Hand-over after the visit to the rental firm

The customer rents drone soccer sets to schools, sports halls and company events. It needs a caged drone soccer ball: a quadcopter inside an open ball-shaped cage, flown by radio in five-a-side games. Beginners fly them, so every ball is rammed, dropped and rolled all day. We expect to build 2,000 a year.

What it must do:
- Class 40 rules: 400 mm across, with 10 mm allowed either way, and no more than 1,100 g ready to fly.
- Two balls that meet at 3 m/s, taken as a steady 150 N on the top or beside a rotor. Nothing may break, and the blades may not touch the cage.
- Five minutes of hovering from a full pack, with a fifth of the charge left.
- Thrust of at least four times its weight in short bursts.
- It stands upright for the start, and does not fall over when tilted by 15 degrees.
- Team colour visible from all sides across a 20 m arena, and the tail recognisable.
- The rotors stop when the pilot disarms or the link is lost.

It must take the customer's own packs: 14.8 V, 1,500 mAh, 106 x 34 x 22 mm, 170 g, with a 60 A XT60 plug. Packs are changed between sets without opening the cage. Their transmitters work at 2.4 GHz. Play is indoors and dry.

Hall staff do the repairs. A broken piece of the cage should be replaced in ten minutes with a hex key and a nut driver, and the customer wants few kinds of spare on the shelf.

The customer will pay about 400 euros a ball, without transmitter or pack.

We build it ourselves, as a plastics moulder with a small assembly bench. Our toolroom makes plain two-part moulds, without side slides, and the bench has hand tools and drilling jigs only.

The designer's answer:

## What a collision asks

I plan for 1,020 g, which leaves 80 g under the class limit. The weight is 1.02 x 9.81 = 10.0 N, so each rotor hovers at 2.5 N and has to reach 10.0 N in a burst.

Two such balls that close at 3 m/s share 0.5 x 0.51 x 3² = 2.3 J, or 1.15 J in each cage. A cage that pushes back with 150 N at the end of its travel gives way by about 2 x 1.15 / 0.15 = 15 mm. The space between blade and cage therefore matters as much as strength.

## A cage that breaks in small pieces

Two moulded half-balls would need few joints, but each needs a mould 400 mm wide and about 200 mm deep, and one crack scraps half a cage. I divide the ball as a truncated icosahedron instead. Eleven of its twelve pentagons are one and the same panel, and the landing base replaces the twelfth. One mould then makes 22,000 panels a year, and the customer stocks one cage panel and one base.

Each corner is a ring, 43.7 mm outside with a 4.7 mm section. Corners lie 79.5 mm apart, and the rings leave only 41 mm between their centre lines for a strut. The struts are 5.7 mm thick. Toward the thinner rings they flatten, and widen to make up for it: 8.6 x 4.7² = 190 against 5.7³ = 185. The panel is toughened PA6-GF30.

Panels meet end to end on 3 x 30 mm carbon fibre pins. The sockets slant to the mould's opening direction, and we have no slides, so they are drilled in a jig. Each is 3.1 mm wide for 13 mm, then has a 2 mm land reamed to 2.95 H7. Only the land grips, by 0.026 to 0.05 mm, to spare the hand; the force on one pin, and on the crown's ten at once, is to be worked out and tried. Releasable ties hold the five joints round the upper ring of panels, and four of the ten joints between upper and lower panels.

## Standing up for the start

A complete ball would roll. The base has a ring of 68.5 mm mean radius, and the ball's centre stands 187 mm above the floor. Even with the centre of gravity at that height it tips only at atan(68.5 / 187) = 20 degrees, and the low pack improves on that. Five star points carry the base's surface out to 138 mm radius for tilted landings. The base is plain PA6, and its five splayed sockets take the lower panels' stubs.

## Four arms in a five-sided cage

The arms lie every 90 degrees and the lower panels every 72, so arms that ran straight to the cage would miss its struts. A hoop, 374 mm outside, 5.5 mm wide and 7 mm deep, joins the two. Five clamps on it hold the lower panels' top struts, 34.5 mm below the ball's centre. This puts the blade tips level with the ball's widest plane.

Hoop, stays, motor pads, light band and lower clamp jaws are one PA6-GF30 moulding. Separate pieces would add screws and bench time at every crossing. The channels of stays and ramps open downward with 2 mm walls and 0.6 degrees of draft inside, so a two-part mould releases them. The clamp caps are the same material, with two M3 screws each.

The motors' bending goes into a flat cross of 4 mm phenolic laminate. At 10.4 N an arm on its own sees 10.4 x 59.7 / (13 x 4² / 6) = 18 MPa at the disc's edge. Woven carbon would be stiffer, but costs several times as much a sheet, and the price aim speaks against it. Routing suits 2,000 a year and needs no tool.

## Propellers: flight time against clearance

The motors stand on a 148 mm square. Stock 140 mm three-blade propellers leave 8 mm between tips. From rotor axis to the nearest cage joint is 94.9 mm, so the gap is 94.9 - 70.1 - 2.7 = 22.1 mm.

Stock 148 mm propellers on a 156 mm square would leave only 12.8 mm. With struts of 4.5 mm I estimate that they would touch at about 130 N against a flat wall and 90 N on a single ring. At 150 N a ring therefore needs 12.8 x 150 / 90 = 21.3 mm, and somewhat less with the thicker struts.

Stock 127 mm propellers would widen the gap further. But hover power rises roughly as diameter falls. I estimate 14.6 A in hover with the 140 mm ones, which gives 1.5 x 0.8 / 14.6 x 60 = 4.9 minutes. The 148 mm ones would draw 13.8 A and last 5.2, the 127 mm ones 16.1 A and 4.5. The 140 mm ones are the largest that keep the gap by this estimate.

## Motor, bearings and current

Full thrust is estimated at 10.4 N a rotor, at 23,000 rpm and 22 A. A 2306 motor of 1,950 rpm/V gives 4.9 mN m an ampere, so this takes 0.11 N m. The motor is rated at 0.12 and peaks at 0.19, so it is the plug that keeps full thrust to bursts. Hover needs 0.03. The propeller sits directly on the bell, without a reducer. Two 4 x 9 x 4 mm bearings guide the shaft, and an M2 screw with a washer takes the pull: 10.4 / 2.07 = 5 MPa.

Four motors at full power deliver 4 x 0.108 x 2,409 = 1,040 W, over 70 A from a 14.8 V pack. The given plug carries 60 A. The flight controller therefore holds the current to 60 A, except for bursts of 1 s. How soon one may follow another without overheating the plug is to be worked out.

## The pack below, the boards above

On top of the boards the pack would overhang the blades at nearly their own height: its corner, 53 mm forward and 17 mm aside, lies 61 mm from a rotor axis, inside the 70 mm sweep. It lies below the cross instead, on a die-cut ABS tray hung from four 45 mm posts. It slides in through the cage's tail opening onto a rubber pad, and two 20 mm straps hold it.

Motors, propellers, four-channel speed controller, receiver, light strip and posts are bought. The flight controller and tail light are boards of our own design. Outside shops make them, and also rout the cross and die-cut the tray and pad, since our bench has hand tools only.

## Lights that the hoop does not hide

A strip of 57 lamps runs round a band of 306 mm diameter. It sits 9 to 17 mm below the hoop's top, and the hoop is 7 mm deep, so a level view passes under it. An upright light board marks the tail.

## Keeping leads out of the blades

Motor leads are tied on top of the arms. The two supply leads pass close round the cross's nose edge, and are tied to both right-hand posts on their way to the plug. The antenna lies under a side stay, away from the pack. Each light unit has a 3 A fuse and plugs in.

## Building and mending

The cross turns 22 degrees into the frame under the motor pads, whose skirts are open on one side. Stay screws, motors, boards, posts and tray follow. The five lower panels go into the base and on to their pins, and the caps are screwed down. Then come the propellers, and last the upper six panels as one crown on ten pins, with four ties to the lower panels.

To change a panel, these four ties are opened and the crown comes off first. An upper panel then needs its own ties opened and the crown eased apart. A lower one, or the base, needs the clamp caps off, so that the lower ring can be eased apart.

## Check against the brief

- Size: met at the widest, with 401 mm over the rings, and at most 404 over clamps, base sockets and tie heads. Standing, it is 381 mm high, short of 390, because its top and foot lie on flat pentagons; whether the rules measure there is to be checked. If so, the base must stand 9 mm taller. The slant from its ring to the far side of the cage then grows from 400 mm by 9 x cos 20° = 8.5 to about 409, so both limits are close and the first balls are to be measured.
- Mass: 1,020 g estimated, with 5 g of it set aside for a fuse, against 1,100; to be weighed.
- 150 N without blade contact: to be tested. Beside a rotor the gap is 22.1 mm against 21.3 mm needed. Less than 1 mm to spare rests on an estimate, so a ring beside a rotor is to be pressed with 150 N, and the panels stiffened if a blade touches. From above the gap should hold, as the top panel hangs more than 150 mm above the propeller shafts; to be tested.
- 150 N without breakage: to be tested. Moist PA6-GF30 breaks at about 100 MPa, and struts of 4.5 mm might see about 195. At 5.7 mm, which costs about 30 g, they see 195 x (4.5 / 5.7)³ = 96 MPa. That is only just below for a single blow, and the rings and stubs are thinner than the struts, so the test must cover all three. Ramming and dropping all day allows far less stress, so the panels must be made stronger. Their sections are to be worked out from the material's fatigue strength, and the added mass saved elsewhere.
- Hover: missed by estimate, with 4.9 minutes; to be tested. At least 15 g must be saved. The 150 g hoop frame is the first place to look, and how thin its walls may be has to be worked out.
- Burst thrust: 4 x 10.4 / 10.0 = 4.2 times the weight, estimated and for 1 s only; to be tested.
- Standing at 15 degrees: met, 20 degrees, or atan(68.5 / 196) = 19 on a taller base.
- Team colour and tail at 20 m: to be tested.
- Stop on disarm or lost link: provided by the controller; to be tested.
- Customer's pack, plug and radio band: met, with 41 - 4.5 = 36.5 mm between the posts for the 34 mm pack, an XT60 plug and a 2.4 GHz receiver. The pack passes through the cage's tail opening; how easily a hand changes it there is to be tested.
- Ten-minute repair: the time is to be tested, with the base as the worst case, since all five lower panels must be eased off it. The tool limit is met: the crown's ties are opened by hand and used again, where plain ones would need a cutter and new ties.
- Few spares: met for the cage, with one kind each of panel, base, cap, pin and tie.
- Two-part moulds and hand tools: met for our own work, with sockets drilled and reamed in jigs.
- Price: not costed; parts, moulds and bench time are to be added up against the 400 euros before release. The single panel mould, the one-piece frame, the phenolic cross and stock motors serve it.

Other weak spots remain. Pin grip falls as the nylon settles, and loose pins could free the crown over turning blades. Four of its ties therefore hold it to the lower panels, two at the nose and two at the tail, 114 mm from the nearest rotor axis; whether they stay shut when the ball is rammed is to be tested. The motors' supply has no fuse, and a short could start a fire. The red supply lead needs a fuse that carries 60 A and the 1 s bursts; its type, its joints to the lead and its place are to be worked out. The frame may show slight sink where its walls cross, and the thick struts may have voids inside, so first panels are to be sawn through.

The model that follows has neither the fuse, the stronger panels, the saving in mass nor the taller base. Fuse, panels, mass and costing hold up its release; the height waits for the rules.

design.py (build123d, millimetres) builds the pieces and their assembly, and ends with product, the parts list, where each made piece names the folder of its shop programs. Its other words: bodies: what moves as one, the first standing still; joins: how the copies of a body hold; joints: a tree, each at 0 in the pose drawn; flexible: thin and springy; cables: drawn only; order: each copy with the way it comes from, and how far; show: about six seconds of the product at work; in_place: wound, tied or threaded where it sits; yearly: how many are made in a year; spec: the ratings, loads, sizes and flows of such a product; turn: leaves its place by turning; drives: what moves each axis; balances: it walks, flies, swims or balances. Part 1 of 2:

FILE: design.py
"""Class 40 drone soccer ball: a quadcopter clamped inside an open 400 mm cage. The nose points to -x."""
from functools import cache
from math import acos, asin, atan, cos, degrees, hypot, pi, radians, sin, sqrt, tan

from build123d import *


DRAFT = 1
LEAST_DRAFT = 0.6
M3_CLEAR = 3.4
M3_TAP_DRILL = 2.5
DRILL_POINT = 118
ON_FLOOR = (Align.CENTER, Align.CENTER, Align.MIN)
HANGING = (Align.CENTER, Align.CENTER, Align.MAX)

# Cage: a ring at each corner of a truncated icosahedron, five rings to a panel
CAGE_R = 197
RING_R = 19.5
RING_D = 4.7
STRUT_D = 5.7
STRUT_ROOT = (7.5, 10)  # length and width of the blend into a ring, which is thinner than the strut
STUB_D = 5.4
FLUTE_R = 1.2  # the flute on the inner side of rings and struts
FLUTE_DEPTH = 0.8
STRUT_FLUTE_DEPTH = 0.3
FLUTE_END = 11
STUB_EDGE = 0.3
PIN_D = 3
PIN_L = 30
PIN_CHAMFER = 0.3
PIN_GUIDE = (3.1, 13)  # diameter and depth of the blind socket in each stub, drilled for want of slanted mould slides
PIN_GRIP = (2.95, PIN_L / 2)  # the short land at its floor is reamed H7, and grips a pin of h8
PIN_LEAD_IN = 0.3
HALF_EDGE = degrees(asin(2 / sqrt(58 + 18 * sqrt(5))))
CORNER_TILT = degrees(asin(sin(radians(HALF_EDGE)) / sin(radians(36))))
STRUT_TILT = degrees(acos(cos(radians(CORNER_TILT)) / cos(radians(HALF_EDGE))))
PANEL_TILT = degrees(atan(2))
JOINT_TILT = PANEL_TILT / 2
CHORD_R = CAGE_R * cos(radians(HALF_EDGE)) + RING_R * sin(radians(HALF_EDGE))
STUB_L = CAGE_R * sin(radians(HALF_EDGE)) - RING_R * cos(radians(HALF_EDGE))
UPPER_AZ = [72 * k for k in range(5)]
LOWER_AZ = [36 + az for az in UPPER_AZ]

# Landing base, about the ball's centre
LANDING_R = 68.5
LANDING_D = 10
LANDING_Z = -182.5
SPOKE_D = 8.6
SPOKE_ROOT = 71.5
SOCKET_D = 9
SOCKET_L = 17.5
SOCKET_FLOOR = 2.5
SOCKET_BORE = STUB_D - 0.1
SOCKET_GUIDE = (STUB_D + 0.1, 14)  # the stub slides so far, and only the rest grips it, so that a hand pushes it home
SOCKET_LEAD_IN = 0.5
CORE_W = 3.4  # ring and spokes are cored from below
CORE_ROOF = 3.4
CORE_RIB = 3.4
SOCKET_CORE = (21, 2.4)  # a window in the underside of each socket
STAR_VALLEY = 100
STAR_TIP = 138
STAR_ROOT_ANGLE = 14
STAR_TIP_HALF = 9.5
STAR_CORNER = 4
TIP_PAD_L = 5.5
RIB_T = 2
RIB_H = 8
MID_RIB_H = 6.4
TIP_H = 3
CENTRE_Z = sqrt((LANDING_D / 2) ** 2 - (CORE_W / 2) ** 2) - LANDING_Z
JOINT_R = CHORD_R * sin(radians(JOINT_TILT))
JOINT_Z = -CHORD_R * cos(radians(JOINT_TILT))
SPOKE_SLOPE = degrees(atan((JOINT_Z - LANDING_Z) / (JOINT_R - SPOKE_ROOT)))
SKID_SPHERE = 198

# Hoop frame: z = 0 is the top of the hoop
HOOP_DROP = 32
HOOP_R = 187
HOOP_W = 5.5
HOOP_H = 7
HOOP_GROOVE = 1.8
HOOP_ROOF = 2.5
HOOP_EDGE = 0.5
WALL = 2
INSIDE_R = WALL / 2  # inside corners between the frame's walls
TIGHT_R = 0.75  # the same in the hoop's groove, and between a ramp and a seat
POCKET_CORNER = 1.5  # the upright corners of the channels
BAND_R = 153
BAND_H = 9
BAND_TAB_H = 17
BAND_NOTCH = 44
BAND_GUSSET = 3.2
CABLE_NOTCH = 7
PLATE_T = 4
PLATE_TOP = 7.5
PLATE_UNDER = PLATE_TOP - PLATE_T
PAD_T = 2.5  # the motor screws end flush with the flange, 0.8 under the windings
PAD_TOP = PLATE_TOP + PAD_T
PAD_D = 34
PAD_NOSE = 19
PAD_PLAY = 0.4
RAMP_W = 18
RAMP_START = 127
RAMP_END = 171
RAMP_SLOT = (130, 162, 7.5)
RAMP_HOLE = (177, 2.5)
ROOT_H = 5
CRANK = (50, 75)
STAY_AZ = [90 * k for k in range(4)]
STAY_SCREW_R = 37
STAY_ROOT = [(30, 4), (33, 7), (47, 7)]  # rows of (distance from the centre, half width)
SIDE_STAY = STAY_ROOT + [(53, 3.5), (146, 3.5), (152, 7), (158, 3.5), (175, 3.5), (184, 10)]
TROUGH_HALF = 7.7
TROUGH = STAY_ROOT + [(53, 4), (68, 4), (76, TROUGH_HALF), (136, TROUGH_HALF), (142, 4.5), (147, 4.5), (152, 8)]
NOSE_STAY = TROUGH + [(157, 5), (170, 5), (176, 9)]
TAIL_STAY = TROUGH + [(157, 6), (162, 6), (164, 17), (176, 18), (184, 24)]
TIE_SLOT = (59, 4.5, 1.8)  # in the neck of the nose and the tail stay
TAIL_HOLE = (149, 2.5)
RAMP_FLARE = [(175, RAMP_W / 2), (184, 14)]
PLAN_FILLET = 3
SEAT_IN = 174
SEAT_W = 30
SEAT_FLOOR = 5
CAP_IN = 176.5
CAP_W = 24
CAP_CORNER = 3
CAP_PLAY = 0.3
CAP_FLOOR_R = 0.25  # round the floor of the cap's recess, within the play
CLAMP_GAP = 0.4
CLAMP_HEEL = 1.2
CLAMP_BORE = STRUT_D - 0.06
BARREL_D = 8.9
SEAT_LIP = 2.65
GATE_PAD = (2.4, 8, 1.7)  # a flat for the second gate, under the nose clamp
CLAMP_SCREW_R = 181
CLAMP_SCREW_PITCH = 16
NUT_ROOM_W = CLAMP_SCREW_PITCH + 10  # open to the outside, so that a socket of 9 mm reaches both nuts
CLAMP_R = CHORD_R * sin(radians(PANEL_TILT + STRUT_TILT))
CLAMP_Z = HOOP_DROP - CHORD_R * cos(radians(PANEL_TILT + STRUT_TILT))
GATE_PAD_R = CLAMP_R + BARREL_D / 2 - 0.5
TAIL_X = 166
TAIL_POST = (4.4, 4.4, 16)
TAIL_BOARD = (26, 15, 1.0)
TAIL_CORNER = 1
TAIL_SLOT_PLAY = 0.4
TAIL_PAD_PITCH = 3
TAIL_PAD_Z = 3

MOTOR_XY = 74
MOTOR_R = MOTOR_XY * sqrt(2)
ARM_AZ = [45 + 90 * k for k in range(4)]
DISC_D = 90
ARM_W = 13
ARM_PAD_D = 30
EAR_D = 10
CROSS_FILLET = 2
WIRE_HOLE_R = 36
WIRE_HOLE_D = 10
STRAP_SLOT = (28, 16, 3)
MOTOR_BOLT_R = 8  # 16 mm motor pattern
MOTOR_SLOT_R = 9.5  # 19 mm motor pattern
SHAFT_CLEAR = 8
STACK_PITCH = 30.5  # 30.5 mm flight stack pattern
POST_PITCH = (86, 41)
POST_D = 4.5
POST_L = 45
POST_EDGE = 0.2
POST_THREAD = 7
POST_DRILL = 9.5
WASHER = (3.2, 7, 0.5)  # on both faces of the tray: 15 MPa at the screws' 0.25 N m
TRAY_T = 2
TRAY = (92, 36)
POST_FOOT = PLATE_UNDER - POST_L
TRAY_TOP = POST_FOOT - WASHER[2]
TRAY_UNDER = TRAY_TOP - TRAY_T
GRIP_PAD = (76, 30, 2.5)
GRIP_CORNER = 2
BATTERY = (106, 34, 22)
BATTERY_Z = TRAY_TOP + GRIP_PAD[2]
STRAP_W = 20
STRAP_T = 1.5
STRAP_X = 17
BATTERY_TOP = BATTERY_Z + BATTERY[2]
BATTERY_MID = BATTERY_Z + BATTERY[2] / 2
BATTERY_EDGE = 3
LEAD_COLLAR = (3, 9, 15)
XT60 = (16, 15.6, 8.2)  # each half
XT60_AT = (84, 26, -36)  # the pair stands on edge beyond the pack's end, bare to the hand through the cage's tail opening, under the hoop
XT60_NOSE = 8
XT60_SHEATH = 7
XT60_WALL = 0.9
XT60_PITCH = 7.2
XT60_GROOVE = (1, 9, 0.4)
BATTERY_WIRE = 4.2
POST_TIE_Z = -33
FRONT_TIE_Z = -11  # it keeps the slack of the supply leads under the cross, away from the blades
BALANCE_AT = (80, -8, -38)
XH_PITCH = 2.5

# Motor 2306, bought complete and balanced: z = 0 is the underside of its base
BASE_D = 22
BASE_T = 3.5
BASE_SCALLOP = (12.5, 11)
TUBE_D = 11
TUBE_TOP = 11.3
TUBE_SHOULDER_D = 12.4
TUBE_BORE = 8
BEARING = (4, 9, 4)  # size 684
BEARING_RINGS = (5.6, 6)
BEARING_Z = (0.6, 6.2)
LEAD_IN = 0.3
STATOR_D = 23
STATOR_Z = 5.3
STATOR_H = 6
STATOR_LEAD_R = 11
SLOTS = 12
MAGNETS = 14
AIR_GAP = 0.15
BELL_D = 27.5
FLUX_BORE = 26.1
FLUX_Z = (5, 12.4)
SPIGOT_Z = 11.6
BELL_ROOM_D = 23
BELL_CEILING = 13.4
BELL_TOP = 16
BELL_SEAT_D = 13
BELL_SHOULDER = (12.5, 14.8)
BELL_RIM_Z = 13.6
WINDOW = (8, 8)
VENT = (10.2, 3)
STUD_D = 5  # M5 propeller shaft, solid
STUD_TOP = 30
STUD_THREAD = 8.5
STUD_CHAMFER = 0.5
BELL_HUB_D = 7.6
BELL_HUB_Z = BEARING_Z[1] + BEARING[2]
SHAFT_D = BEARING[0] - 0.005  # it slides in the bearings, so the bell lifts off after its screw
SHAFT_END = BEARING_Z[0] - 0.1
SHAFT_TOP = 14.2  # it ends in the bell's hub, below the stud
SHAFT_SCREW = (2, 5, 3.8, 2, 1.5)
SHAFT_WASHER = (2.2, 5, 0.3)

# Propeller, a stock spare: rows of (radius, chord seen from above, pitch angle, thickness, height of the mid chord, sweep)
HUB_D = 13
HUB_H = 7
HUB_BORE = 5.1
HUB_CORE = (1.6, 4.5)  # six core holes from below
BLADE = [(4, 6.5, 31, 3.0, 3.5, 0), (10, 8.5, 30, 2.6, 3.5, 0.1), (16.1, 11.5, 27, 2.1, 3.4, 0.3), (22.7, 13.2, 24, 1.75, 3.4, 0.5),
         (30.3, 13.5, 22, 1.5, 3.5, 0.5), (38.8, 12.7, 20, 1.3, 3.7, 0.3), (47.3, 11, 18, 1.1, 4.1, -0.1), (54.9, 8.8, 16, 0.9, 4.6, -0.6),
         (61.5, 6.4, 14, 0.7, 5.1, -1.2), (66.2, 4.2, 13, 0.5, 5.5, -1.7), (70, 1.8, 13, 0.35, 5.8, -2.2)]
CAMBER = 0.04
TRAILING_EDGE = 0.3
BLADE_AZ = [5, 51, 30, 100]
NUT_H = 6.2

# Board stack
BOARD_T = 1.6
SPACER_H = 6
GROMMET_D = 6.5
GROMMET_HOLE = 4
GROMMET_SHORT = 1.5
GROMMET_LONG = 3.9
GROMMET_H = GROMMET_SHORT + BOARD_T + GROMMET_LONG
STACK_TOP = PLATE_TOP + SPACER_H + 2 * GROMMET_H  # the spacer's thread sets the squeeze of the grommets, and the nut under the cross locks it
ESC = (40, 42)
ESC_Z = PLATE_TOP + SPACER_H + GROMMET_SHORT
ESC_PAD_X = [2, 5.8, 9.6]
ESC_PAD_Y = 19.3
ESC_TAB = (-19.5, 4.6)
SOLDER_H = 0.6
FC_SIZE = 38
FC_CORNER = 2.5
FC_Z = PLATE_TOP + SPACER_H + GROMMET_H + GROMMET_LONG
SH_H = 2.9  # JST SH socket with its plug
SH_DEPTH = 5.4
FC_SOCKETS = {"drive": (0, 0, 8), "radio": (90, 0, 4), "buzzer": (180, 7, 2)}  # edge, shift along it, ways
CAPACITOR = (8, 11.5)
AUX_PAD_X = 18.5
AUX_PAD_Y = [-8.9, -10.9]
FUSE = (2.8, 7.1, 0.6)  # body and leg of the fuse in each light feed
FUSE_LEG = (2, 1.4)  # out from the pad, and up
RECEIVER = (18, 11, 4)
ANTENNA = (4, 60)
ANTENNA_R = 82
ANTENNA_Z = -HOOP_H - sqrt((ANTENNA[0] / 2) ** 2 - (SIDE_STAY[3][1] - WALL) ** 2)
ANTENNA_TIE_R = [90, 134]
BUZZER = (9, 9)
LIGHT_UNIT = (40, 11, 7)
LIGHT_UNIT_X = 107
LIGHT_UNIT_Z = -WALL - LIGHT_UNIT[2]
PH_PITCH = 2  # JST PH socket with its plug, at each end of a light unit
PH_SIZE = (6, 4.8)  # out of the sleeve, and high
PH_OUT = LIGHT_UNIT[0] / 2 + PH_SIZE[0]
PH_Z = LIGHT_UNIT_Z + PH_SIZE[1] / 2
STRIP_W = 8
STRIP_T = 0.4
STRIP_GAP = 5.6
LAMP_PITCH = 1000 / 60
LAMP_COUNT = 57  # the strip is cut in threes
LAMP = (5, 1.5)
TIE_W = 2.5
TIE_T = 0.9
TIE_HEAD = (4.4, 4.4, 3.6)
CAGE_TIE = (1.1, 4.8)  # thickness and width of the releasable ties
CAGE_TIE_HEAD = (7.5, 7, 5.5)
ARM_TIE_R = [57, 74]
STAY_TIE_R = [LIGHT_UNIT_X - 15, LIGHT_UNIT_X + 15]
STRIP_TIE_AT = STRIP_GAP + LAMP_PITCH
MOTOR_WIRE = 1.8

SLOPE = tan(radians(DRAFT))
LEAST_SLOPE = tan(radians(LEAST_DRAFT))
RING_PLACES = [Rot(0, 0, az) * Rot(0, CORNER_TILT, 0) * Pos(0, 0, CAGE_R) for az in UPPER_AZ]
STUB_PLACES = [Rot(0, 0, az) * Rot(0, JOINT_TILT, 0) * Pos(0, 0, CHORD_R) for az in UPPER_AZ]
STRUT_PLACES = [Rot(0, 0, az) * Rot(0, STRUT_TILT, 0) * Pos(0, 0, CHORD_R) for az in LOWER_AZ]
SOCKET_PLACE = Pos(JOINT_R, 0, JOINT_Z) * Rot(0, 90 - JOINT_TILT, 0)
SOCKET_PLACES = [Rot(0, 0, az) * SOCKET_PLACE for az in LOWER_AZ]


def turned(angles):
    return [Rot(0, 0, a) for a in angles]


def point_length(d):
    return d / 2 / tan(radians(DRILL_POINT / 2))


def spun(outline):
    """A solid of revolution about z from its (radius, z) corners."""
    with BuildPart() as part:
        with BuildSketch(Plane.XZ):
            Polygon(*outline, align=None)
        revolve(axis=Axis.Z)
    return part.part


def capsule(d, length):
    """A rod along x with ball ends, whose centres lie length apart."""
    with BuildPart() as part:
        with BuildSketch():
            SlotCenterToCenter(length, d)
            split(bisect_by=Plane.XZ)
        revolve(axis=Axis.X)
    return part.part


def tapered(sketch, start, end, angle=DRAFT):
    """A drafted prism that narrows from z = start to z = end."""
    with BuildPart() as part:
        with BuildSketch(Plane.XY.offset(start)):
            add(sketch)
        extrude(amount=end - start)
        draft([f for f in part.faces() if abs(f.normal_at().Z) < 0.5], Plane((0, 0, start), z_dir=(0, 0, end - start)), angle)
    return part.part


def slab(side_view, width):
    """A side view of (x, z) corners, drawn out across y."""
    with BuildPart() as part:
        with BuildSketch(Plane.XZ):
            Polygon(*side_view, align=None)
        extrude(amount=width / 2, both=True)
    return part.part


# ---------------------------------------------------------------- cage

@cache
def panel_body():
    with BuildPart() as stub:
        with BuildSketch():
            with BuildLine():
                Polyline((-STUB_L - STUB_D / 2, 0), (0, 0), (0, STUB_D / 2 - STUB_EDGE), (-STUB_EDGE, STUB_D / 2), (-STUB_L, STUB_D / 2))
                RadiusArc((-STUB_L, STUB_D / 2), (-STUB_L - STUB_D / 2, 0), -STUB_D / 2)
            make_face()
        revolve(axis=Axis.X)
    blend, width = STRUT_ROOT
    with BuildPart() as strut:
        Cylinder(STRUT_D / 2, 2 * (STUB_L - blend))
        for side in (-1, 1):
            with BuildSketch(Plane.XY.offset(side * (STUB_L - blend))):
                Circle(STRUT_D / 2)
            with BuildSketch(Plane.XY.offset(side * STUB_L)):
                Ellipse(width / 2, RING_D / 2 - 0.2)
            loft()
    strut_flute = capsule(2 * FLUTE_R, 2 * (STUB_L - FLUTE_END))
    with BuildPart() as panel:
        with Locations(*RING_PLACES):
            Torus(RING_R, RING_D / 2, rotation=(0, 0, 180))
        with Locations(*STRUT_PLACES):
            add(strut.part, rotation=(90, 0, 0))
        with Locations(*[p * Pos(0, 0, FLUTE_DEPTH - FLUTE_R - RING_D / 2) for p in RING_PLACES]):
            Torus(RING_R, FLUTE_R, rotation=(0, 0, 180), mode=Mode.SUBTRACT)
        with Locations(*[p * Pos(0, 0, STRUT_FLUTE_DEPTH - FLUTE_R - STRUT_D / 2) * Rot(0, 0, 90) for p in STRUT_PLACES]):
            add(strut_flute, mode=Mode.SUBTRACT)
        with Locations(*STUB_PLACES):
            add(stub.part, rotation=(90, 0, 0))
    return panel.part


def pin_socket():
    """From a stub's end at z = 0 inward: lead-in, guide, gripping land, and the floor that stops the pin."""
    (guide, guide_l), (grip, grip_l) = PIN_GUIDE, PIN_GRIP
    return spun([(0, 0), (guide / 2 + PIN_LEAD_IN, 0), (guide / 2, PIN_LEAD_IN), (guide / 2, guide_l), (grip / 2, guide_l + point_length(guide - grip)),
                 (grip / 2, grip_l), (0, grip_l + point_length(grip))])


def make_cage_panel():
    body, socket = panel_body(), pin_socket()
    with BuildPart() as panel:
        add(body)
        with Locations(*[p * Rot(0, -90, 0) for p in STUB_PLACES]):
            add(socket, mode=Mode.SUBTRACT)
    return panel.part


def make_joint_pin():
    with BuildPart() as pin:
        Cylinder(PIN_D / 2, PIN_L, rotation=(0, 90, 0))
        chamfer(pin.edges().filter_by(GeomType.CIRCLE), PIN_CHAMFER)
    return pin.part


def skid_line(r):
    """The height of the spokes' axes, and further out of the star, at a radius."""
    if r <= JOINT_R:
        return LANDING_Z + max(r - SPOKE_ROOT, 0) * tan(radians(SPOKE_SLOPE))
    return max(JOINT_Z + (r - JOINT_R) * tan(radians(JOINT_TILT)), -sqrt(SKID_SPHERE ** 2 - r ** 2))


def rib_section(at, along, root_h):
    """Across a rib of the star: widest on the skid line, and drafted up and down from there."""
    across = Vector(-along.Y, along.X).normalized()
    half = (root_h + (TIP_H - root_h) * max(at.length - STAR_VALLEY, 0) / (STAR_TIP - STAR_VALLEY)) / 2
    corners = []
    for side, rise in ((1, -half), (1, 0), (1, half), (-1, half), (-1, 0), (-1, -half)):
        p = at + across * side * (RIB_T / 2 - abs(rise) * 2 * SLOPE)
        corners.append((p.X, p.Y, skid_line(p.length) + rise))
    return Face(Wire.make_polygon(corners))


def star_rib(path, root_h, step):
    count = round(path.length / step)
    sections = [rib_section(path @ (k / count), path % (k / count), root_h) for k in range(count + 1)]
    with BuildPart() as rib:
        loft(sections)
    return rib.part


def ring_pockets():
    """Five pockets in the landing ring's underside, with a rib between each two."""
    roof, floor = LANDING_Z + LANDING_D / 2 - CORE_ROOF, LANDING_Z - LANDING_D / 2
    top_half = CORE_W / 2 - (roof - floor) * 2 * SLOPE
    groove = spun([(LANDING_R - CORE_W / 2, floor), (LANDING_R + CORE_W / 2, floor), (LANDING_R + top_half, roof), (LANDING_R - top_half, roof)])
    with BuildSketch() as rib_plan:
        with Locations((LANDING_R, 0)):
            Rectangle(CORE_W + 0.4, CORE_RIB)
    rib = tapered(rib_plan.sketch, roof + 0.2, -CENTRE_Z)
    with BuildPart() as pockets:
        add(groove)
        with Locations(*turned(UPPER_AZ)):
            add(rib, mode=Mode.SUBTRACT)
    return pockets.part


def spoke_hollow():
    """The groove under a spoke, and the narrower window that carries it on under the socket."""
    floor, roof = LANDING_Z - LANDING_D / 2, SPOKE_D / 2 - CORE_ROOF
    end = STAR_VALLEY - RIB_T
    with BuildSketch() as groove_plan:
        SlotCenterPoint(((LANDING_R + end) / 2, 0), (end - CORE_W / 2, 0), CORE_W)
    with BuildSketch() as window_plan:
        with Locations((JOINT_R + RIB_T, 0)):
            SlotOverall(*SOCKET_CORE)
    groove_sides, window_sides = tapered(groove_plan.sketch, floor, JOINT_Z + SPOKE_D), tapered(window_plan.sketch, JOINT_Z - SOCKET_D - RIB_T, JOINT_Z + SOCKET_L)
    under_roof = slab([(LANDING_R, floor), (JOINT_R, floor), (JOINT_R, JOINT_Z + roof), (LANDING_R, LANDING_Z + roof - (SPOKE_ROOT - LANDING_R) * tan(radians(SPOKE_SLOPE)))], SPOKE_D)
    with BuildPart() as groove:
        add(groove_sides)
        add(under_roof, mode=Mode.INTERSECT)
    with BuildPart() as window:
        add(window_sides)
        with Locations(SOCKET_PLACE * Pos(-1, 0)):
            Box(SOCKET_D, SOCKET_D, 3 * SOCKET_L, align=(Align.MIN, Align.CENTER, Align.CENTER), mode=Mode.INTERSECT)
    return [groove.part, window.part]


@cache
def base_body():
    rib_end = STAR_TIP - TIP_PAD_L / 2
    root = Vector(STAR_VALLEY, 0).rotate(Axis.Z, STAR_ROOT_ANGLE)
    tip = Vector(sqrt(rib_end ** 2 - STAR_TIP_HALF ** 2), STAR_TIP_HALF)
    next_root, next_tip = (Vector(p.X, -p.Y).rotate(Axis.Z, 72) for p in (root, tip))
    with BuildLine() as valley:
        Line(tip, root)
        ThreePointArc(root, Vector(STAR_VALLEY, 0).rotate(Axis.Z, 36), next_root)
        Line(next_root, next_tip)
        fillet([v for v in valley.vertices() if hypot(v.X, v.Y) < STAR_VALLEY + 1], STAR_CORNER)
    valley_rib = star_rib(valley.wire(), RIB_H, 2.5)
    mid_rib = star_rib(Edge.make_line((SPOKE_ROOT, 0), (rib_end, 0)), MID_RIB_H, 6)
    pad_half = degrees((STAR_TIP_HALF + RIB_T) / STAR_TIP)
    pad_in, pad_h = STAR_TIP - TIP_PAD_L, TIP_H / 2 + 0.4
    with BuildPart() as tip_pad:
        with BuildSketch(Plane.XZ.rotated((0, 0, -pad_half))):
            Polygon((pad_in, skid_line(pad_in) - pad_h), (STAR_TIP, skid_line(STAR_TIP) - pad_h), (STAR_TIP, skid_line(STAR_TIP) + pad_h - 1),
                    (STAR_TIP - 1, skid_line(STAR_TIP - 1) + pad_h), (pad_in, skid_line(pad_in) + pad_h), align=None)
        revolve(axis=Axis.Z, revolution_arc=2 * pad_half)
    spoke_l = hypot(JOINT_R - SPOKE_ROOT, JOINT_Z - LANDING_Z) - SOCKET_FLOOR / 2
    with BuildPart() as spoke:
        with BuildSketch():
            with BuildLine():
                Polyline((-SPOKE_D / 2, 0), (spoke_l, 0), (spoke_l, SPOKE_D / 2), (0, SPOKE_D / 2))
                RadiusArc((0, SPOKE_D / 2), (-SPOKE_D / 2, 0), -SPOKE_D / 2)
            make_face()
        revolve(axis=Axis.X)
    pockets, hollow = ring_pockets(), spoke_hollow()
    with BuildPart() as base:
        with Locations((0, 0, LANDING_Z)):
            Torus(LANDING_R, LANDING_D / 2, rotation=(0, 0, 18))
        with Locations(*[p * Pos(SPOKE_ROOT, 0, LANDING_Z) * Rot(0, -SPOKE_SLOPE, 0) for p in turned(LOWER_AZ)]):
            add(spoke.part, rotation=(90, 0, 0))
        with Locations(*[p * Pos(0, 0, -SOCKET_FLOOR) for p in SOCKET_PLACES]):
            Cylinder(SOCKET_D / 2, SOCKET_FLOOR + SOCKET_L, align=ON_FLOOR)
        with Locations(*turned(UPPER_AZ)):
            add(tip_pad.part)
            add(valley_rib)
            add(mid_rib)
        add(pockets, mode=Mode.SUBTRACT)
        with Locations(*turned(LOWER_AZ)):
            add(hollow, mode=Mode.SUBTRACT)
    return base.part


def socket_bore():
    """The socket that takes a panel's stub, with its lead-in."""
    r, (guide, guide_l) = SOCKET_BORE / 2, SOCKET_GUIDE
    return spun([(0, -point_length(SOCKET_BORE)), (r, 0), (r, SOCKET_L - guide_l - point_length(guide - SOCKET_BORE)), (guide / 2, SOCKET_L - guide_l),
                 (guide / 2, SOCKET_L - SOCKET_LEAD_IN), (guide / 2 + SOCKET_LEAD_IN, SOCKET_L), (0, SOCKET_L)])


def make_landing_base():
    body, bore = base_body(), socket_bore()
    with BuildPart() as base:
        add(body)
        with Locations(*SOCKET_PLACES):
            add(bore, mode=Mode.SUBTRACT)
    return base.part


# ---------------------------------------------------------------- hoop frame

MEMBER_END = HOOP_R - HOOP_W + 1


def plan(rows):
    """A member's outline from its half widths, with blended corners but for those in the band; it ends inside the hoop's wall."""
    with BuildSketch() as outline:
        Polygon(*[(x, -w) for x, w in rows], *rows[::-1], align=None)
        fillet([v for v in outline.vertices() if v.X < rows[-1][0] and not BAND_R - WALL < v.X < BAND_R], PLAN_FILLET)
        Circle(MEMBER_END, mode=Mode.INTERSECT)
    return outline.sketch


def pocket(room, radius):
    """A room that is open below, with the rim of its roof rounded."""
    with BuildPart() as part:
        add(room)
        edges = [edge for face in part.faces() if face.normal_at().Z > 0.5 for edge in face.edges()]
        fillet([edge for edge in edges if edges.count(edge) == 1], radius)
    return part.part


def hollow_plan(rows):
    """The two pockets between a member's walls, inside and outside the band, with round corners. They share the band's draft."""
    lean = HOOP_H * LEAST_SLOPE
    with BuildSketch() as band:
        Circle(BAND_R - lean)
        Circle(BAND_R - WALL + lean, mode=Mode.SUBTRACT)
    with BuildSketch() as inside:
        Polygon(*[(x, -w) for x, w in rows], *rows[::-1], align=None)
        offset(amount=-WALL, kind=Kind.INTERSECTION)
        with Locations(Rot(0, 0, 180)):
            Circle(MEMBER_END - WALL, mode=Mode.INTERSECT)
            add(band.sketch, mode=Mode.SUBTRACT)
        fillet(inside.vertices(), POCKET_CORNER)
    return inside.sketch


def channel(outline, inside, top, under):
    """A member that is open below, as its solid and its pockets: from its plan, the plan of its hollow, and its upper and lower edges as (x, z)."""
    high, low = max(z for _, z in top), -HOOP_H
    sides, side_view = tapered(outline, high, low), slab(under + top[::-1], 2 * PAD_D)
    with BuildPart() as under_web:
        with BuildSketch(Plane.XZ) as section:
            Polygon((0, low), (HOOP_R, low), *[(x, z - WALL) for x, z in top[::-1]], align=None)
            fillet([v for v in section.vertices() if 0 < v.X < MEMBER_END], PLAN_FILLET)
        extrude(amount=PAD_D, both=True)
    with BuildPart() as member:
        add(sides)
        add(side_view, mode=Mode.INTERSECT)
    pockets = []
    for inner_sides in [tapered(face, low, high, LEAST_DRAFT) for face in inside.faces()]:
        with BuildPart() as room:
            add(inner_sides)
            add(under_web.part, mode=Mode.INTERSECT)
        pockets.append(pocket(room.part, INSIDE_R))
    return member.part, pockets


def stay(rows):
    outline = plan(rows)
    top = [(0, PLATE_UNDER), (CRANK[0], PLATE_UNDER), (CRANK[1], 0), (HOOP_R, 0)]
    under = [(0, PLATE_UNDER - ROOT_H), (CRANK[0], PLATE_UNDER - ROOT_H), (CRANK[1], -HOOP_H), (HOOP_R, -HOOP_H)]
    return channel(outline, hollow_plan(rows), top, under)


def ramp_slot(bottom):
    start, end, width = RAMP_SLOT
    with BuildSketch() as slot:
        with Locations(((start + end) / 2, 0)):
            SlotOverall(end - start, width)
    return tapered(slot.sketch, PAD_TOP, bottom)


def ramp():
    beam = plan([(MOTOR_R, RAMP_W / 2)] + RAMP_FLARE)
    with BuildSketch() as outline:
        add(beam)
        with Locations((MOTOR_R, 0)):
            Circle(PAD_D / 2)
            Rectangle(PAD_NOSE, ARM_W + 2 * WALL, align=(Align.MAX, Align.CENTER))
        fillet([v for v in outline.vertices() if abs(hypot(v.X - MOTOR_R, v.Y) - PAD_D / 2) < 0.01 and abs(v.Y) > 1], PLAN_FILLET)
    inside = hollow_plan([(MOTOR_R + PAD_D / 2 - WALL, RAMP_W / 2)] + RAMP_FLARE)
    with BuildSketch() as arm_end:
        with Locations((MOTOR_R, 0)):
            Circle(ARM_PAD_D / 2 + PAD_PLAY)
            Rectangle(PAD_D, ARM_W + 2 * PAD_PLAY, align=(Align.MAX, Align.CENTER))
        fillet([v for v in arm_end.vertices() if MOTOR_R - PAD_D / 2 < v.X < MOTOR_R], CROSS_FILLET)
        with Locations((MOTOR_R + ARM_PAD_D / 2 + PAD_PLAY, 0)):  # the skirt is open on one side, where the cross turns in
            Rectangle(2 * PAD_D, PAD_D, align=(Align.MAX, Align.MAX))
    top = [(0, PAD_TOP), (RAMP_START, PAD_TOP), (RAMP_END, 0), (HOOP_R, 0)]
    under = [(0, PLATE_UNDER), (RAMP_START, PLATE_UNDER), (RAMP_END, -HOOP_H), (HOOP_R, -HOOP_H)]
    body, pockets = channel(outline.sketch, inside, top, under)
    recess = pocket(tapered(arm_end.sketch, PLATE_UNDER, PLATE_TOP), PAD_PLAY)
    with BuildPart() as member:
        add(body)
        add(recess, mode=Mode.SUBTRACT)
        with Locations((MOTOR_R, 0, PAD_TOP)):
            Hole(SHAFT_CLEAR / 2, PLATE_T)
            with PolarLocations(MOTOR_BOLT_R, 4, 45):
                Hole(M3_CLEAR / 2, PLATE_T)
    return member.part, pockets


def light_band():
    """The inner band that carries the strip: eight deep tabs, and a gusset up to each ramp."""
    lean = LEAST_SLOPE
    wall = spun([(BAND_R - WALL + z * -lean, z) for z in (BAND_GUSSET, -BAND_TAB_H)] + [(BAND_R + z * lean, z) for z in (-BAND_TAB_H, BAND_GUSSET)])
    with BuildPart() as kept:
        Cylinder(HOOP_R, BAND_TAB_H, align=HANGING)
        with BuildSketch(Plane.YZ.offset(BAND_R)):
            Trapezoid(RAMP_W + 2 * BAND_GUSSET + 2, BAND_GUSSET, 45, align=(Align.CENTER, Align.MIN))
        gusset = extrude(amount=2 * WALL, both=True, mode=Mode.PRIVATE)
        with Locations(*turned(ARM_AZ)):
            add(gusset)
    with BuildPart() as notch:
        with BuildSketch(Plane.YZ.offset(BAND_R)) as outline:
            with Locations((0, -BAND_TAB_H)):
                Trapezoid(BAND_NOTCH, BAND_TAB_H - BAND_H, 80, align=(Align.CENTER, Align.MIN))
            fillet(outline.vertices().group_by(Axis.Y)[-1], INSIDE_R)
        extrude(amount=3 * WALL, both=True)
    with BuildPart() as band:
        add(wall)
        add(kept.part, mode=Mode.INTERSECT)
        with Locations(*turned(22.5 + 45 * k for k in range(8))):
            add(notch.part, mode=Mode.SUBTRACT)
        with BuildSketch(Plane.YZ.offset(-BAND_R)):  # the strip's lead passes here
            with Locations((0, -BAND_TAB_H)):
                Trapezoid(CABLE_NOTCH + 2, BAND_TAB_H - HOOP_H, 85, align=(Align.CENTER, Align.MIN))
        extrude(amount=2 * WALL, both=True, mode=Mode.SUBTRACT)
    return band.part


def rounded_plan(start, end, width, corner):
    with BuildSketch() as outline:
        with Locations((start, 0)):
            Rectangle(end - start, width, align=(Align.MIN, Align.CENTER))
        fillet(outline.vertices().group_by(Axis.X)[0], corner)
    return outline.sketch


@cache
def cap_recess():
    return rounded_plan(CAP_IN - CAP_PLAY, CLAMP_R + BARREL_D, CAP_W + 2 * CAP_PLAY, CAP_CORNER + CAP_PLAY)


def clamp_jaw():
    """The lower jaw of a clamp. Its outer lip is low, so that a panel's strut slides in as its stub enters the base."""
    top = CLAMP_Z - CLAMP_GAP / 2
    with BuildPart() as jaw:
        with BuildSketch(Plane.XZ) as section:
            with Locations((CLAMP_R, CLAMP_Z)):
                Circle(BARREL_D / 2)
            Polygon((HOOP_R - WALL, -SEAT_FLOOR), (CLAMP_R, -SEAT_FLOOR), (CLAMP_R, top), (HOOP_R - WALL, top), align=None)
            fillet([v for v in section.vertices() if HOOP_R < v.X < CLAMP_R and v.Y < CLAMP_Z - 1], INSIDE_R)
            Polygon((HOOP_R, top), (CLAMP_R, top), (CLAMP_R, CLAMP_Z - SEAT_LIP), (CLAMP_R + BARREL_D, CLAMP_Z - SEAT_LIP),
                    (CLAMP_R + BARREL_D, BARREL_D), (HOOP_R, BARREL_D), align=None, mode=Mode.SUBTRACT)
            with Locations((CLAMP_R, CLAMP_Z)):
                Circle(CLAMP_BORE / 2, mode=Mode.SUBTRACT)
        extrude(amount=CAP_W / 2, both=True)
    return jaw.part


def tail_posts():
    """Two slotted posts that take the tail light's board."""
    deep, wide, high = TAIL_POST
    with BuildSketch() as foot:
        RectangleRounded(deep, wide, 1)
    with BuildSketch() as slot:
        Rectangle(TAIL_BOARD[2] + TAIL_SLOT_PLAY + high * SLOPE, TAIL_BOARD[0] + TAIL_SLOT_PLAY + high * SLOPE)
    post, room = tapered(foot.sketch, 0, high, LEAST_DRAFT), tapered(slot.sketch, high, 0, LEAST_DRAFT)
    with BuildPart() as posts:
        with Locations((TAIL_X, TAIL_BOARD[0] / 2), (TAIL_X, -TAIL_BOARD[0] / 2)):
            add(post)
        with Locations((TAIL_X, 0)):
            add(room, mode=Mode.SUBTRACT)
    return posts.part


def hoop_groove():
    """The groove under the hoop, from one clamp's seat to the next."""
    middle = HOOP_R - HOOP_W / 2
    end = Vector(middle, 0).rotate(Axis.Z, LOWER_AZ[0] - degrees((SEAT_W + HOOP_GROOVE) / 2 / middle))
    with BuildSketch() as outline:
        SlotArc(Edge.make_three_point_arc((end.X, -end.Y), (middle, 0), end), HOOP_GROOVE)
    return pocket(tapered(outline.sketch, -HOOP_H, -HOOP_ROOF), TIGHT_R)


def hoop_bevel(edge):
    """What breaks a free stretch of the hoop's inner edge; it stops short of the round corners at both ends."""
    r, arc = edge.radius, degrees((edge.length - HOOP_EDGE) / edge.radius)
    middle = Vector(1, 0).get_signed_angle(edge @ 0.5, Vector(0, 0, 1))
    with BuildPart() as bevel:
        with BuildSketch(Plane.XZ.rotated((0, 0, middle - arc / 2))):
            Polygon((r - HOOP_EDGE, -2 * HOOP_EDGE), (r + 2 * HOOP_EDGE, HOOP_EDGE), (r - HOOP_EDGE, HOOP_EDGE), align=None)
        revolve(axis=Axis.Z, revolution_arc=arc)
    return bevel.part


@cache
def make_hoop_frame():
    inner, lean = HOOP_R - HOOP_W, HOOP_H * SLOPE
    hoop = spun([(inner, 0), (inner + lean, -HOOP_H), (HOOP_R - lean, -HOOP_H), (HOOP_R, -HOOP_EDGE), (HOOP_R - HOOP_EDGE, 0)])
    with BuildSketch() as seat_plan:
        add(rounded_plan(SEAT_IN, HOOP_R, SEAT_W, CAP_CORNER + WALL))
        Circle(HOOP_R - 1, mode=Mode.INTERSECT)
    seat = tapered(seat_plan.sketch, 0, -HOOP_H)
    nut_room = pocket(tapered(rounded_plan(CAP_IN - CAP_PLAY, HOOP_R + WALL, NUT_ROOM_W, CAP_CORNER), -HOOP_H, -SEAT_FLOOR), INSIDE_R)
    with BuildPart() as recess:
        with BuildSketch(Plane.XY.offset(CLAMP_Z - CLAMP_GAP / 2)):
            add(cap_recess())
        extrude(amount=HOOP_H)
        fillet(recess.edges().group_by(Axis.Z)[0], CAP_FLOOR_R)
    side, arm = stay(SIDE_STAY), ramp()
    members = [*zip(turned(STAY_AZ), (stay(TAIL_STAY), side, stay(NOSE_STAY), side)), *[(turn, arm) for turn in turned(ARM_AZ)]]
    band, groove, slot, jaw, posts = light_band(), hoop_groove(), ramp_slot(0), clamp_jaw(), tail_posts()
    with BuildPart() as frame:
        add([band, Rot(0, 0, 3) * hoop])
        add([turn * body for turn, (body, _) in members] + [turn * seat for turn in turned(LOWER_AZ)])
        # the upright corners where members and seats meet band and hoop are rounded
        corners = [edge for edge in frame.edges(Select.NEW) if abs((edge % 0.5).Z) > 0.99 and edge.length > WALL]
        on_hoop = [edge for edge in corners if edge.center().length > SEAT_IN]
        tight = [a for a in on_hoop if any(0 < (a.center() - b.center()).length < 2 * INSIDE_R for b in on_hoop)]
        fillet([edge for edge in corners if edge not in tight], INSIDE_R)
        fillet(tight, TIGHT_R)
        arcs = frame.edges().filter_by(GeomType.CIRCLE).filter_by_position(Axis.Z, -0.01, 0.01)
        add([hoop_bevel(arc) for arc in arcs if abs(arc.radius - inner) < 0.01 and arc.length > WALL], mode=Mode.SUBTRACT)
        add([turn * room for turn, (_, pockets) in members for room in pockets], mode=Mode.SUBTRACT)
        with Locations(*turned(UPPER_AZ)):
            add(groove, mode=Mode.SUBTRACT)
        with Locations(*turned(ARM_AZ)):
            add(slot, mode=Mode.SUBTRACT)
        with PolarLocations(RAMP_HOLE[0], 4, ARM_AZ[0]):
            Hole(RAMP_HOLE[1] / 2, HOOP_H)
        with Locations(*[turn * Pos(STAY_SCREW_R, 0, PLATE_UNDER) for turn in turned(STAY_AZ)]):
            Hole(M3_CLEAR / 2, ROOT_H)
        add(posts)
        with BuildSketch():
            with PolarLocations(TIE_SLOT[0], 2):
                SlotOverall(*TIE_SLOT[1:])
            with Locations((TAIL_HOLE[0], 0)):
                Circle(TAIL_HOLE[1] / 2)
        extrude(amount=PLATE_UNDER, both=True, mode=Mode.SUBTRACT)
        with Locations(*turned(LOWER_AZ)):
            add(recess.part, mode=Mode.SUBTRACT)
            add(nut_room, mode=Mode.SUBTRACT)
            add(jaw)
            with Locations((CLAMP_SCREW_R, CLAMP_SCREW_PITCH / 2), (CLAMP_SCREW_R, -CLAMP_SCREW_PITCH / 2)):
                Hole(M3_CLEAR / 2, HOOP_H)
        with Locations((-GATE_PAD_R, 0, CLAMP_Z - SEAT_LIP)):
            Box(*GATE_PAD, align=(Align.MIN, Align.CENTER, Align.MAX))
    return frame.part


def make_clamp_cap():
    """z = 0 is the top of its flat part; the strut's axis lies at x = 0. It bears on its heel and on the strut.
    The screws spring it by 0.1 until it lies solid on the seat, which squeezes the strut and limits the stress."""
    heel, under, seat = CAP_IN - CLAMP_R, CLAMP_Z + CLAMP_GAP / 2, CLAMP_Z - CLAMP_GAP / 2
    skirt = CLAMP_Z - SEAT_LIP + CLAMP_GAP
    outline = rounded_plan(heel, BARREL_D, CAP_W, CAP_CORNER)
    with BuildPart() as cap:
        with BuildSketch(Plane.XZ):
            with Locations((0, CLAMP_Z)):
                Circle(BARREL_D / 2)
            Polygon((heel, seat), (heel + CLAMP_HEEL, seat), (-BARREL_D / 2, under), (0, under), (0, 0), (heel, 0), align=None)
            Polygon((0, skirt), (BARREL_D / 2, skirt), (BARREL_D / 2, CLAMP_Z), (0, CLAMP_Z), align=None)
            Polygon((-BARREL_D / 2, under), (0, under), (CLAMP_BORE / 2, CLAMP_Z), (CLAMP_BORE / 2, skirt), (BARREL_D, skirt), (BARREL_D, -HOOP_H), (-BARREL_D / 2 - 0.5, -HOOP_H), align=None, mode=Mode.SUBTRACT)
            with Locations((0, CLAMP_Z)):
                Circle(CLAMP_BORE / 2, mode=Mode.SUBTRACT)
        extrude(amount=CAP_W / 2, both=True)
        with BuildSketch():
            add(outline)
        extrude(amount=HOOP_H, both=True, mode=Mode.INTERSECT)
        with Locations((CLAMP_SCREW_R - CLAMP_R, 0, 0)):
            with GridLocations(0, CLAMP_SCREW_PITCH, 1, 2):
                Hole(M3_CLEAR / 2, HOOP_H)
    return cap.part



STACK_AT = [(x * STACK_PITCH / 2, y * STACK_PITCH / 2) for x in (-1, 1) for y in (-1, 1)]
POST_AT = [(x * POST_PITCH[0] / 2, y * POST_PITCH[1] / 2) for x in (-1, 1) for y in (-1, 1)]


def cross_outline():
    with BuildSketch() as outline:
        Circle(DISC_D / 2)
        with Locations(*POST_AT):
            Circle(EAR_D / 2)
        with Locations(*turned(ARM_AZ)):
            Rectangle(MOTOR_R, ARM_W, align=(Align.MIN, Align.CENTER))
        with PolarLocations(MOTOR_R, 4, ARM_AZ[0]):
            Circle(ARM_PAD_D / 2)
        corners = [v for v in outline.vertices() if hypot(v.X, v.Y) < MOTOR_R and abs(v.Y) > 1
                   and (abs(hypot(v.X, v.Y) - DISC_D / 2) < 0.01 or hypot(v.X, v.Y) > DISC_D)]
        fillet(corners, CROSS_FILLET)
    return outline.sketch


def make_centre_cross():
    """z = 0 is its underside."""
    outline = cross_outline()
    with BuildPart() as cross:
        with BuildSketch():
            add(outline)
            with PolarLocations(MOTOR_R, 4, ARM_AZ[0]):
                Circle(SHAFT_CLEAR / 2, mode=Mode.SUBTRACT)
                with PolarLocations((MOTOR_BOLT_R + MOTOR_SLOT_R) / 2, 4, 45):
                    SlotCenterToCenter(MOTOR_SLOT_R - MOTOR_BOLT_R, M3_CLEAR, mode=Mode.SUBTRACT)
            with PolarLocations(WIRE_HOLE_R, 4, ARM_AZ[0]):
                Circle(WIRE_HOLE_D / 2, mode=Mode.SUBTRACT)
            with PolarLocations(STRAP_SLOT[0], 2):
                SlotOverall(STRAP_SLOT[1], STRAP_SLOT[2], rotation=90, mode=Mode.SUBTRACT)
        extrude(amount=PLATE_T)
        with PolarLocations(STAY_SCREW_R, 4):
            Hole(M3_CLEAR / 2)
        with Locations(*POST_AT, *STACK_AT):
            Hole(M3_CLEAR / 2)
    return cross.part


def tapped_hole(d, thread, drill_d, drill):
    """A blind tapped hole from z = 0 upward: the thread, the tap drill beyond it and the drill's point."""
    return spun([(0, 0), (d / 2, 0), (d / 2, thread), (drill_d / 2, thread), (drill_d / 2, drill), (0, drill + point_length(drill_d))])


def make_post():
    hole = tapped_hole(3, POST_THREAD, M3_TAP_DRILL, POST_DRILL)
    with BuildPart() as post:
        Cylinder(POST_D / 2, POST_L, align=ON_FLOOR)
        chamfer(post.edges().filter_by(GeomType.CIRCLE), POST_EDGE)
        with Locations(Pos(), Pos(0, 0, POST_L) * Rot(180, 0, 0)):
            add(hole, mode=Mode.SUBTRACT)
    return post.part


def tray_outline():
    with BuildSketch() as outline:
        Rectangle(*TRAY)
        with Locations(*POST_AT):
            Circle(EAR_D / 2)
        fillet([v for v in outline.vertices() if abs(v.Y) < POST_PITCH[1] / 2 - 0.1], CROSS_FILLET)
    return outline.sketch


def make_battery_tray():
    outline = tray_outline()
    with BuildPart() as tray:
        with BuildSketch():
            add(outline)
        extrude(amount=TRAY_T)
        with Locations(*POST_AT):
            Hole(M3_CLEAR / 2)
    return tray.part


def make_grip_pad():
    with BuildPart() as pad:
        with BuildSketch():
            RectangleRounded(GRIP_PAD[0], GRIP_PAD[1], GRIP_CORNER)
        extrude(amount=GRIP_PAD[2])
    return pad.part


# ---------------------------------------------------------------- motor and propeller

def make_motor_base():
    seat, bore, tube, shoulder = BEARING[1] / 2, TUBE_BORE / 2, TUBE_D / 2, TUBE_SHOULDER_D / 2
    low, high = BEARING_Z[0] + BEARING[2], BEARING_Z[1]
    with BuildPart() as base:
        with BuildSketch(Plane.XZ):
            Polygon((seat + LEAD_IN, 0), (BASE_D / 2, 0), (BASE_D / 2, BASE_T - LEAD_IN), (BASE_D / 2 - LEAD_IN, BASE_T), (shoulder, BASE_T),
                    (shoulder, STATOR_Z), (tube, STATOR_Z), (tube, TUBE_TOP - LEAD_IN), (tube - LEAD_IN, TUBE_TOP), (seat + LEAD_IN, TUBE_TOP),
                    (seat, TUBE_TOP - LEAD_IN), (seat, high), (bore, high), (bore, low), (seat, low), (seat, LEAD_IN), align=None)
        revolve(axis=Axis.Z)
        with PolarLocations(BASE_SCALLOP[0], 4):
            Cylinder(BASE_SCALLOP[1] / 2, BASE_T, align=ON_FLOOR, mode=Mode.SUBTRACT)
        with PolarLocations(MOTOR_BOLT_R, 4, 45):
            Cylinder(3 / 2, BASE_T, align=ON_FLOOR, mode=Mode.SUBTRACT)
    return base.part


def make_motor_bell():
    stud, rim, room, hub, nose = STUD_D / 2, BELL_D / 2, BELL_ROOM_D / 2, BELL_HUB_D / 2, BEARING_RINGS[0] / 2
    with BuildPart() as bell:
        with BuildSketch(Plane.XZ):
            Polygon((0, SHAFT_TOP), (SHAFT_D / 2, SHAFT_TOP), (SHAFT_D / 2, BELL_HUB_Z), (nose, BELL_HUB_Z), (hub, BELL_HUB_Z + hub - nose), (hub, BELL_CEILING),
                    (room, BELL_CEILING), (room, SPIGOT_Z), (FLUX_BORE / 2, SPIGOT_Z), (FLUX_BORE / 2, FLUX_Z[1]), (rim, FLUX_Z[1]), (rim, BELL_RIM_Z),
                    BELL_SHOULDER, (BELL_SEAT_D / 2, BELL_TOP), (stud, BELL_TOP), (stud, STUD_TOP - STUD_CHAMFER), (stud - STUD_CHAMFER, STUD_TOP),
                    (0, STUD_TOP), align=None)
        revolve(axis=Axis.Z)
        with PolarLocations(WINDOW[0], 4):
            Hole(WINDOW[1] / 2)
        with PolarLocations(VENT[0], 4, 45):
            Hole(VENT[1] / 2)
    return bell.part


def make_motor_shaft():
    with BuildPart() as shaft:
        Cylinder(SHAFT_D / 2, SHAFT_TOP - SHAFT_END, align=ON_FLOOR)
        chamfer(shaft.edges().filter_by(GeomType.CIRCLE), LEAD_IN)
        Cylinder(SHAFT_SCREW[0] / 2, SHAFT_SCREW[1] + 1, align=ON_FLOOR, mode=Mode.SUBTRACT)
    return shaft.part

def make_stator():
    """Twelve wound teeth, and the sleeve from which the three leads leave."""
    with BuildPart() as stator:
        with BuildSketch(Plane.XY.offset(STATOR_Z)):
            Circle(STATOR_D / 2)
            Circle(STATOR_D / 2 - 0.8, mode=Mode.SUBTRACT)
            with PolarLocations(STATOR_D / 2, SLOTS):
                Rectangle(3, 1.4, mode=Mode.SUBTRACT)
            Circle(TUBE_D / 2 + 1.4)
            with PolarLocations(8.5, SLOTS, 180 / SLOTS):
                Rectangle(5, 1.8)
            Circle(TUBE_D / 2, mode=Mode.SUBTRACT)
        extrude(amount=STATOR_H)
        with BuildSketch(*[Plane(Rot(0, 0, (k + 0.5) * 360 / SLOTS) * Plane.YZ.offset(7.2).location) for k in range(SLOTS)]):
            with Locations((0, STATOR_Z + STATOR_H / 2)):
                RectangleRounded(3.6, STATOR_H + 2, 1.2)
        extrude(amount=3.2)
        with Locations((-STATOR_LEAD_R, 0, 1)):
            Box(2.8, 5.8, STATOR_Z - 1.4, align=(Align.MIN, Align.CENTER, Align.MIN))
    return stator.part


def make_magnet_ring():
    with BuildPart() as ring:
        with BuildSketch(Plane.XY.offset(FLUX_Z[0])):
            Circle(BELL_D / 2)
            Circle(FLUX_BORE / 2, mode=Mode.SUBTRACT)
        extrude(amount=FLUX_Z[1] - FLUX_Z[0])
        with BuildSketch(Plane.XY.offset(STATOR_Z)):
            Circle(BELL_D / 2 - 0.3)
            Circle(STATOR_D / 2 + AIR_GAP, mode=Mode.SUBTRACT)
            with PolarLocations(FLUX_BORE / 2, MAGNETS):
                Rectangle(4, 1.2, mode=Mode.SUBTRACT)
        extrude(amount=STATOR_H)
    return ring.part


def blade_point(row, back, side, hand):
    """A point of the aerofoil, which is thickest at a third of its chord. back: 0 at the leading edge, 1 at the trailing edge.
    side: 1 above, -1 below, 0 on the mean line. hand 1 runs anticlockwise."""
    radius, chord, pitch, thick, height, sweep = row
    along = (0.5 - back) * chord
    half = TRAILING_EDGE / 2 * sqrt(back) + (thick - TRAILING_EDGE / sqrt(3)) * 1.3 * sqrt(back) * (1 - back)
    rise = along * tan(radians(pitch)) + 4 * CAMBER * chord * back * (1 - back) + side * half
    return radius, hand * (sweep + along), height + rise


def blade_section(row, hand):
    steps = range(-8, 9)
    points = [blade_point(row, sin(k * pi / 20) ** 2 / sin(8 * pi / 20) ** 2, (k > 0) - (k < 0), hand) for k in steps]
    return Face(Wire([Edge.make_spline(points, parameters=list(steps)), Edge.make_line(points[-1], points[0])]))


def propeller_blade(hand):
    sections = [blade_section(row, hand) for row in BLADE]
    with BuildPart() as blade:
        loft(sections)
    return blade.part


def make_anticlockwise_propeller():
    blade = propeller_blade(1)
    lean = HUB_H * SLOPE
    hub = spun([(HUB_BORE / 2 + lean, 0), (HUB_D / 2, 0), (HUB_D / 2 - lean, HUB_H), (HUB_BORE / 2, HUB_H)])
    with BuildPart() as propeller:
        add(hub, rotation=(0, 0, 60))
        with PolarLocations(0, 3):
            add(blade)
        with PolarLocations((HUB_D + HUB_BORE) / 4, 6, 30):
            Cone(HUB_CORE[0] / 2, HUB_CORE[0] / 2 - HUB_CORE[1] * SLOPE, HUB_CORE[1], align=ON_FLOOR, mode=Mode.SUBTRACT)
    return propeller.part


def make_clockwise_propeller():
    other_hand = make_anticlockwise_propeller()
    with BuildPart() as propeller:
        mirror(other_hand, about=Plane.XZ)
    return propeller.part


# ---------------------------------------------------------------- boards

def make_flight_controller():
    with BuildPart() as board:
        with BuildSketch():
            RectangleRounded(FC_SIZE, FC_SIZE, FC_CORNER)
        extrude(amount=BOARD_T)
        with Locations(*STACK_AT):
            Hole(GROMMET_HOLE / 2)
    return board.part


def make_tail_light():
    with BuildPart() as board:
        with BuildSketch():
            RectangleRounded(TAIL_BOARD[0], TAIL_BOARD[1], TAIL_CORNER)
        extrude(amount=TAIL_BOARD[2])
    return board.part


# ---------------------------------------------------------------- bought parts

def make_speed_controller():
    """Four channels of six transistors each, twelve motor pads, two battery tabs, four pads for the lights and the signal socket."""
    with BuildPart() as esc:
        with BuildSketch():
            RectangleRounded(*ESC, 2)
            with Locations((-ESC[0] / 2, ESC_TAB[1]), (-ESC[0] / 2, -ESC_TAB[1])):
                RectangleRounded(4, 7, 1)
        extrude(amount=BOARD_T)
        with Locations(*STACK_AT):
            Hole(GROMMET_HOLE / 2)
        with Locations((0, 0, BOARD_T / 2)):
            with GridLocations(5.6, 8, 4, 3):
                Box(5, 6, BOARD_T + 2)
        with Locations(*[(sx * x, sy * ESC_PAD_Y, BOARD_T) for x in ESC_PAD_X for sx in (-1, 1) for sy in (-1, 1)]):
            Box(2.6, 3, SOLDER_H, align=ON_FLOOR)
        with Locations(*[(ESC_TAB[0], side * ESC_TAB[1], BOARD_T) for side in (-1, 1)]):
            Box(4, 5, SOLDER_H, align=ON_FLOOR)
        with Locations(*[(side * AUX_PAD_X, y, BOARD_T) for side in (-1, 1) for y in AUX_PAD_Y]):
            Box(2.4, 1.4, SOLDER_H, align=ON_FLOOR)
        with Locations((ESC[0] / 2 - SH_DEPTH / 2, 0, BOARD_T)):
            Box(SH_DEPTH, 10, SH_H, align=ON_FLOOR)
    return esc.part


def make_capacitor():
    """The can lies along -x; its two legs lie under the battery tabs."""
    with BuildPart() as capacitor:
        Cylinder(CAPACITOR[0] / 2, CAPACITOR[1], rotation=(0, -90, 0), align=ON_FLOOR)
        fillet(capacitor.edges().filter_by(GeomType.CIRCLE), 0.6)
        with GridLocations(0, 3.5, 1, 2):
            Box(4, 0.6, 0.6, align=(Align.MIN, Align.CENTER, Align.CENTER))
    return capacitor.part


def make_socket(ways):
    """JST SH side-entry socket with its keyed plug; the wires leave at x = 0."""
    with BuildPart() as socket:
        Box(SH_DEPTH, ways + 2, SH_H, align=(Align.MAX, Align.CENTER, Align.MIN))
        with Locations((0, 0, SH_H)):
            Box(1.2, ways, 0.5, align=(Align.MAX, Align.CENTER, Align.MAX), mode=Mode.SUBTRACT)
    return socket.part


def make_light_socket(ways):
    """JST PH side-entry socket with its keyed plug; the unit's sleeve ends at x = 0."""
    length, high = PH_SIZE
    with BuildPart() as socket:
        Box(length, (ways + 1) * PH_PITCH - 0.1, high, align=(Align.MIN, Align.CENTER, Align.MIN))
        with Locations((length, 0, 0)):
            Box(length / 2, (ways - 1) * PH_PITCH, 0.6, align=(Align.MAX, Align.CENTER, Align.MIN), mode=Mode.SUBTRACT)
    return socket.part


def make_light_fuse():
    """The sleeved body lies along x; its bent leg stands on z = 0."""
    (d, length, leg), (out, up) = FUSE, FUSE_LEG
    with BuildPart() as fuse:
        with Locations((out, 0, up)):
            Cylinder(d / 2, length, rotation=(0, 90, 0), align=ON_FLOOR)
        fillet(fuse.edges().filter_by(GeomType.CIRCLE), 0.6)
        with BuildSketch(Plane.XZ):
            Polygon((-1, 0), (leg, 0), (leg, up - leg / 2), (out, up - leg / 2), (out, up + leg / 2), (0, up + leg / 2), (0, leg), (-1, leg), align=None)
        extrude(amount=leg / 2, both=True)
    return fuse.part


def make_antenna():
    with BuildPart() as antenna:
        Cylinder(ANTENNA[0] / 2, ANTENNA[1], rotation=(0, 90, 0), align=ON_FLOOR)
        fillet(antenna.edges().filter_by(GeomType.CIRCLE), 1)
    return antenna.part


def make_block(size, edge):
    """A sleeved or moulded unit that stands on z = 0."""
    with BuildPart() as block:
        Box(*size, align=ON_FLOOR)
        fillet(block.edges().filter_by(Axis.X), edge)
    return block.part


def make_light_unit():
    """A sleeved board with three keys, which face down."""
    body = make_block(LIGHT_UNIT, 1)
    with BuildPart() as unit:
        add(body)
        with GridLocations(8, 0, 3, 1):
            Cylinder(3, 0.3, align=HANGING)
    return unit.part


def make_battery():
    with BuildPart() as pack:
        Box(*BATTERY, align=ON_FLOOR)
        fillet(pack.edges(), BATTERY_EDGE)
        with Locations((BATTERY[0] / 2, 0, BATTERY[2] / 2)):
            Box(2 * LEAD_COLLAR[0], *LEAD_COLLAR[1:])
        fillet(pack.edges().group_by(Axis.X)[-1], LEAD_COLLAR[0] / 2)
    return pack.part


def xt60_section(inset):
    """Keyed by the two bevels on its negative side."""
    with BuildSketch() as section:
        Rectangle(XT60[2], XT60[1])
        chamfer(section.vertices().group_by(Axis.Y)[-1], 2.5)
        if inset:
            offset(amount=-inset, kind=Kind.INTERSECTION)
    return section.sketch


def xt60_grip(start, length):
    """A plug's body with its sheath, from x = start; both flat faces are grooved for the fingers."""
    outside = xt60_section(0)
    wide, high, deep = XT60_GROOVE
    with BuildPart() as grip:
        with BuildSketch(Plane.YZ.offset(start)):
            add(outside)
        extrude(amount=length)
        with Locations((start + length / 2, 0)):
            with GridLocations(2 * wide, XT60[2], 5, 2):
                Box(wide, 2 * deep, high, mode=Mode.SUBTRACT)
    return grip.part


def make_supply_plug():
    """The XT60 shell; its mouth lies at x = 0."""
    length = XT60[0] + XT60_SHEATH
    grip, inside = xt60_grip(-length, length), xt60_section(XT60_WALL)
    with BuildPart() as plug:
        add(grip)
        with BuildSketch(Plane.YZ):
            add(inside)
        extrude(amount=-XT60_NOSE, mode=Mode.SUBTRACT)
    return plug.part
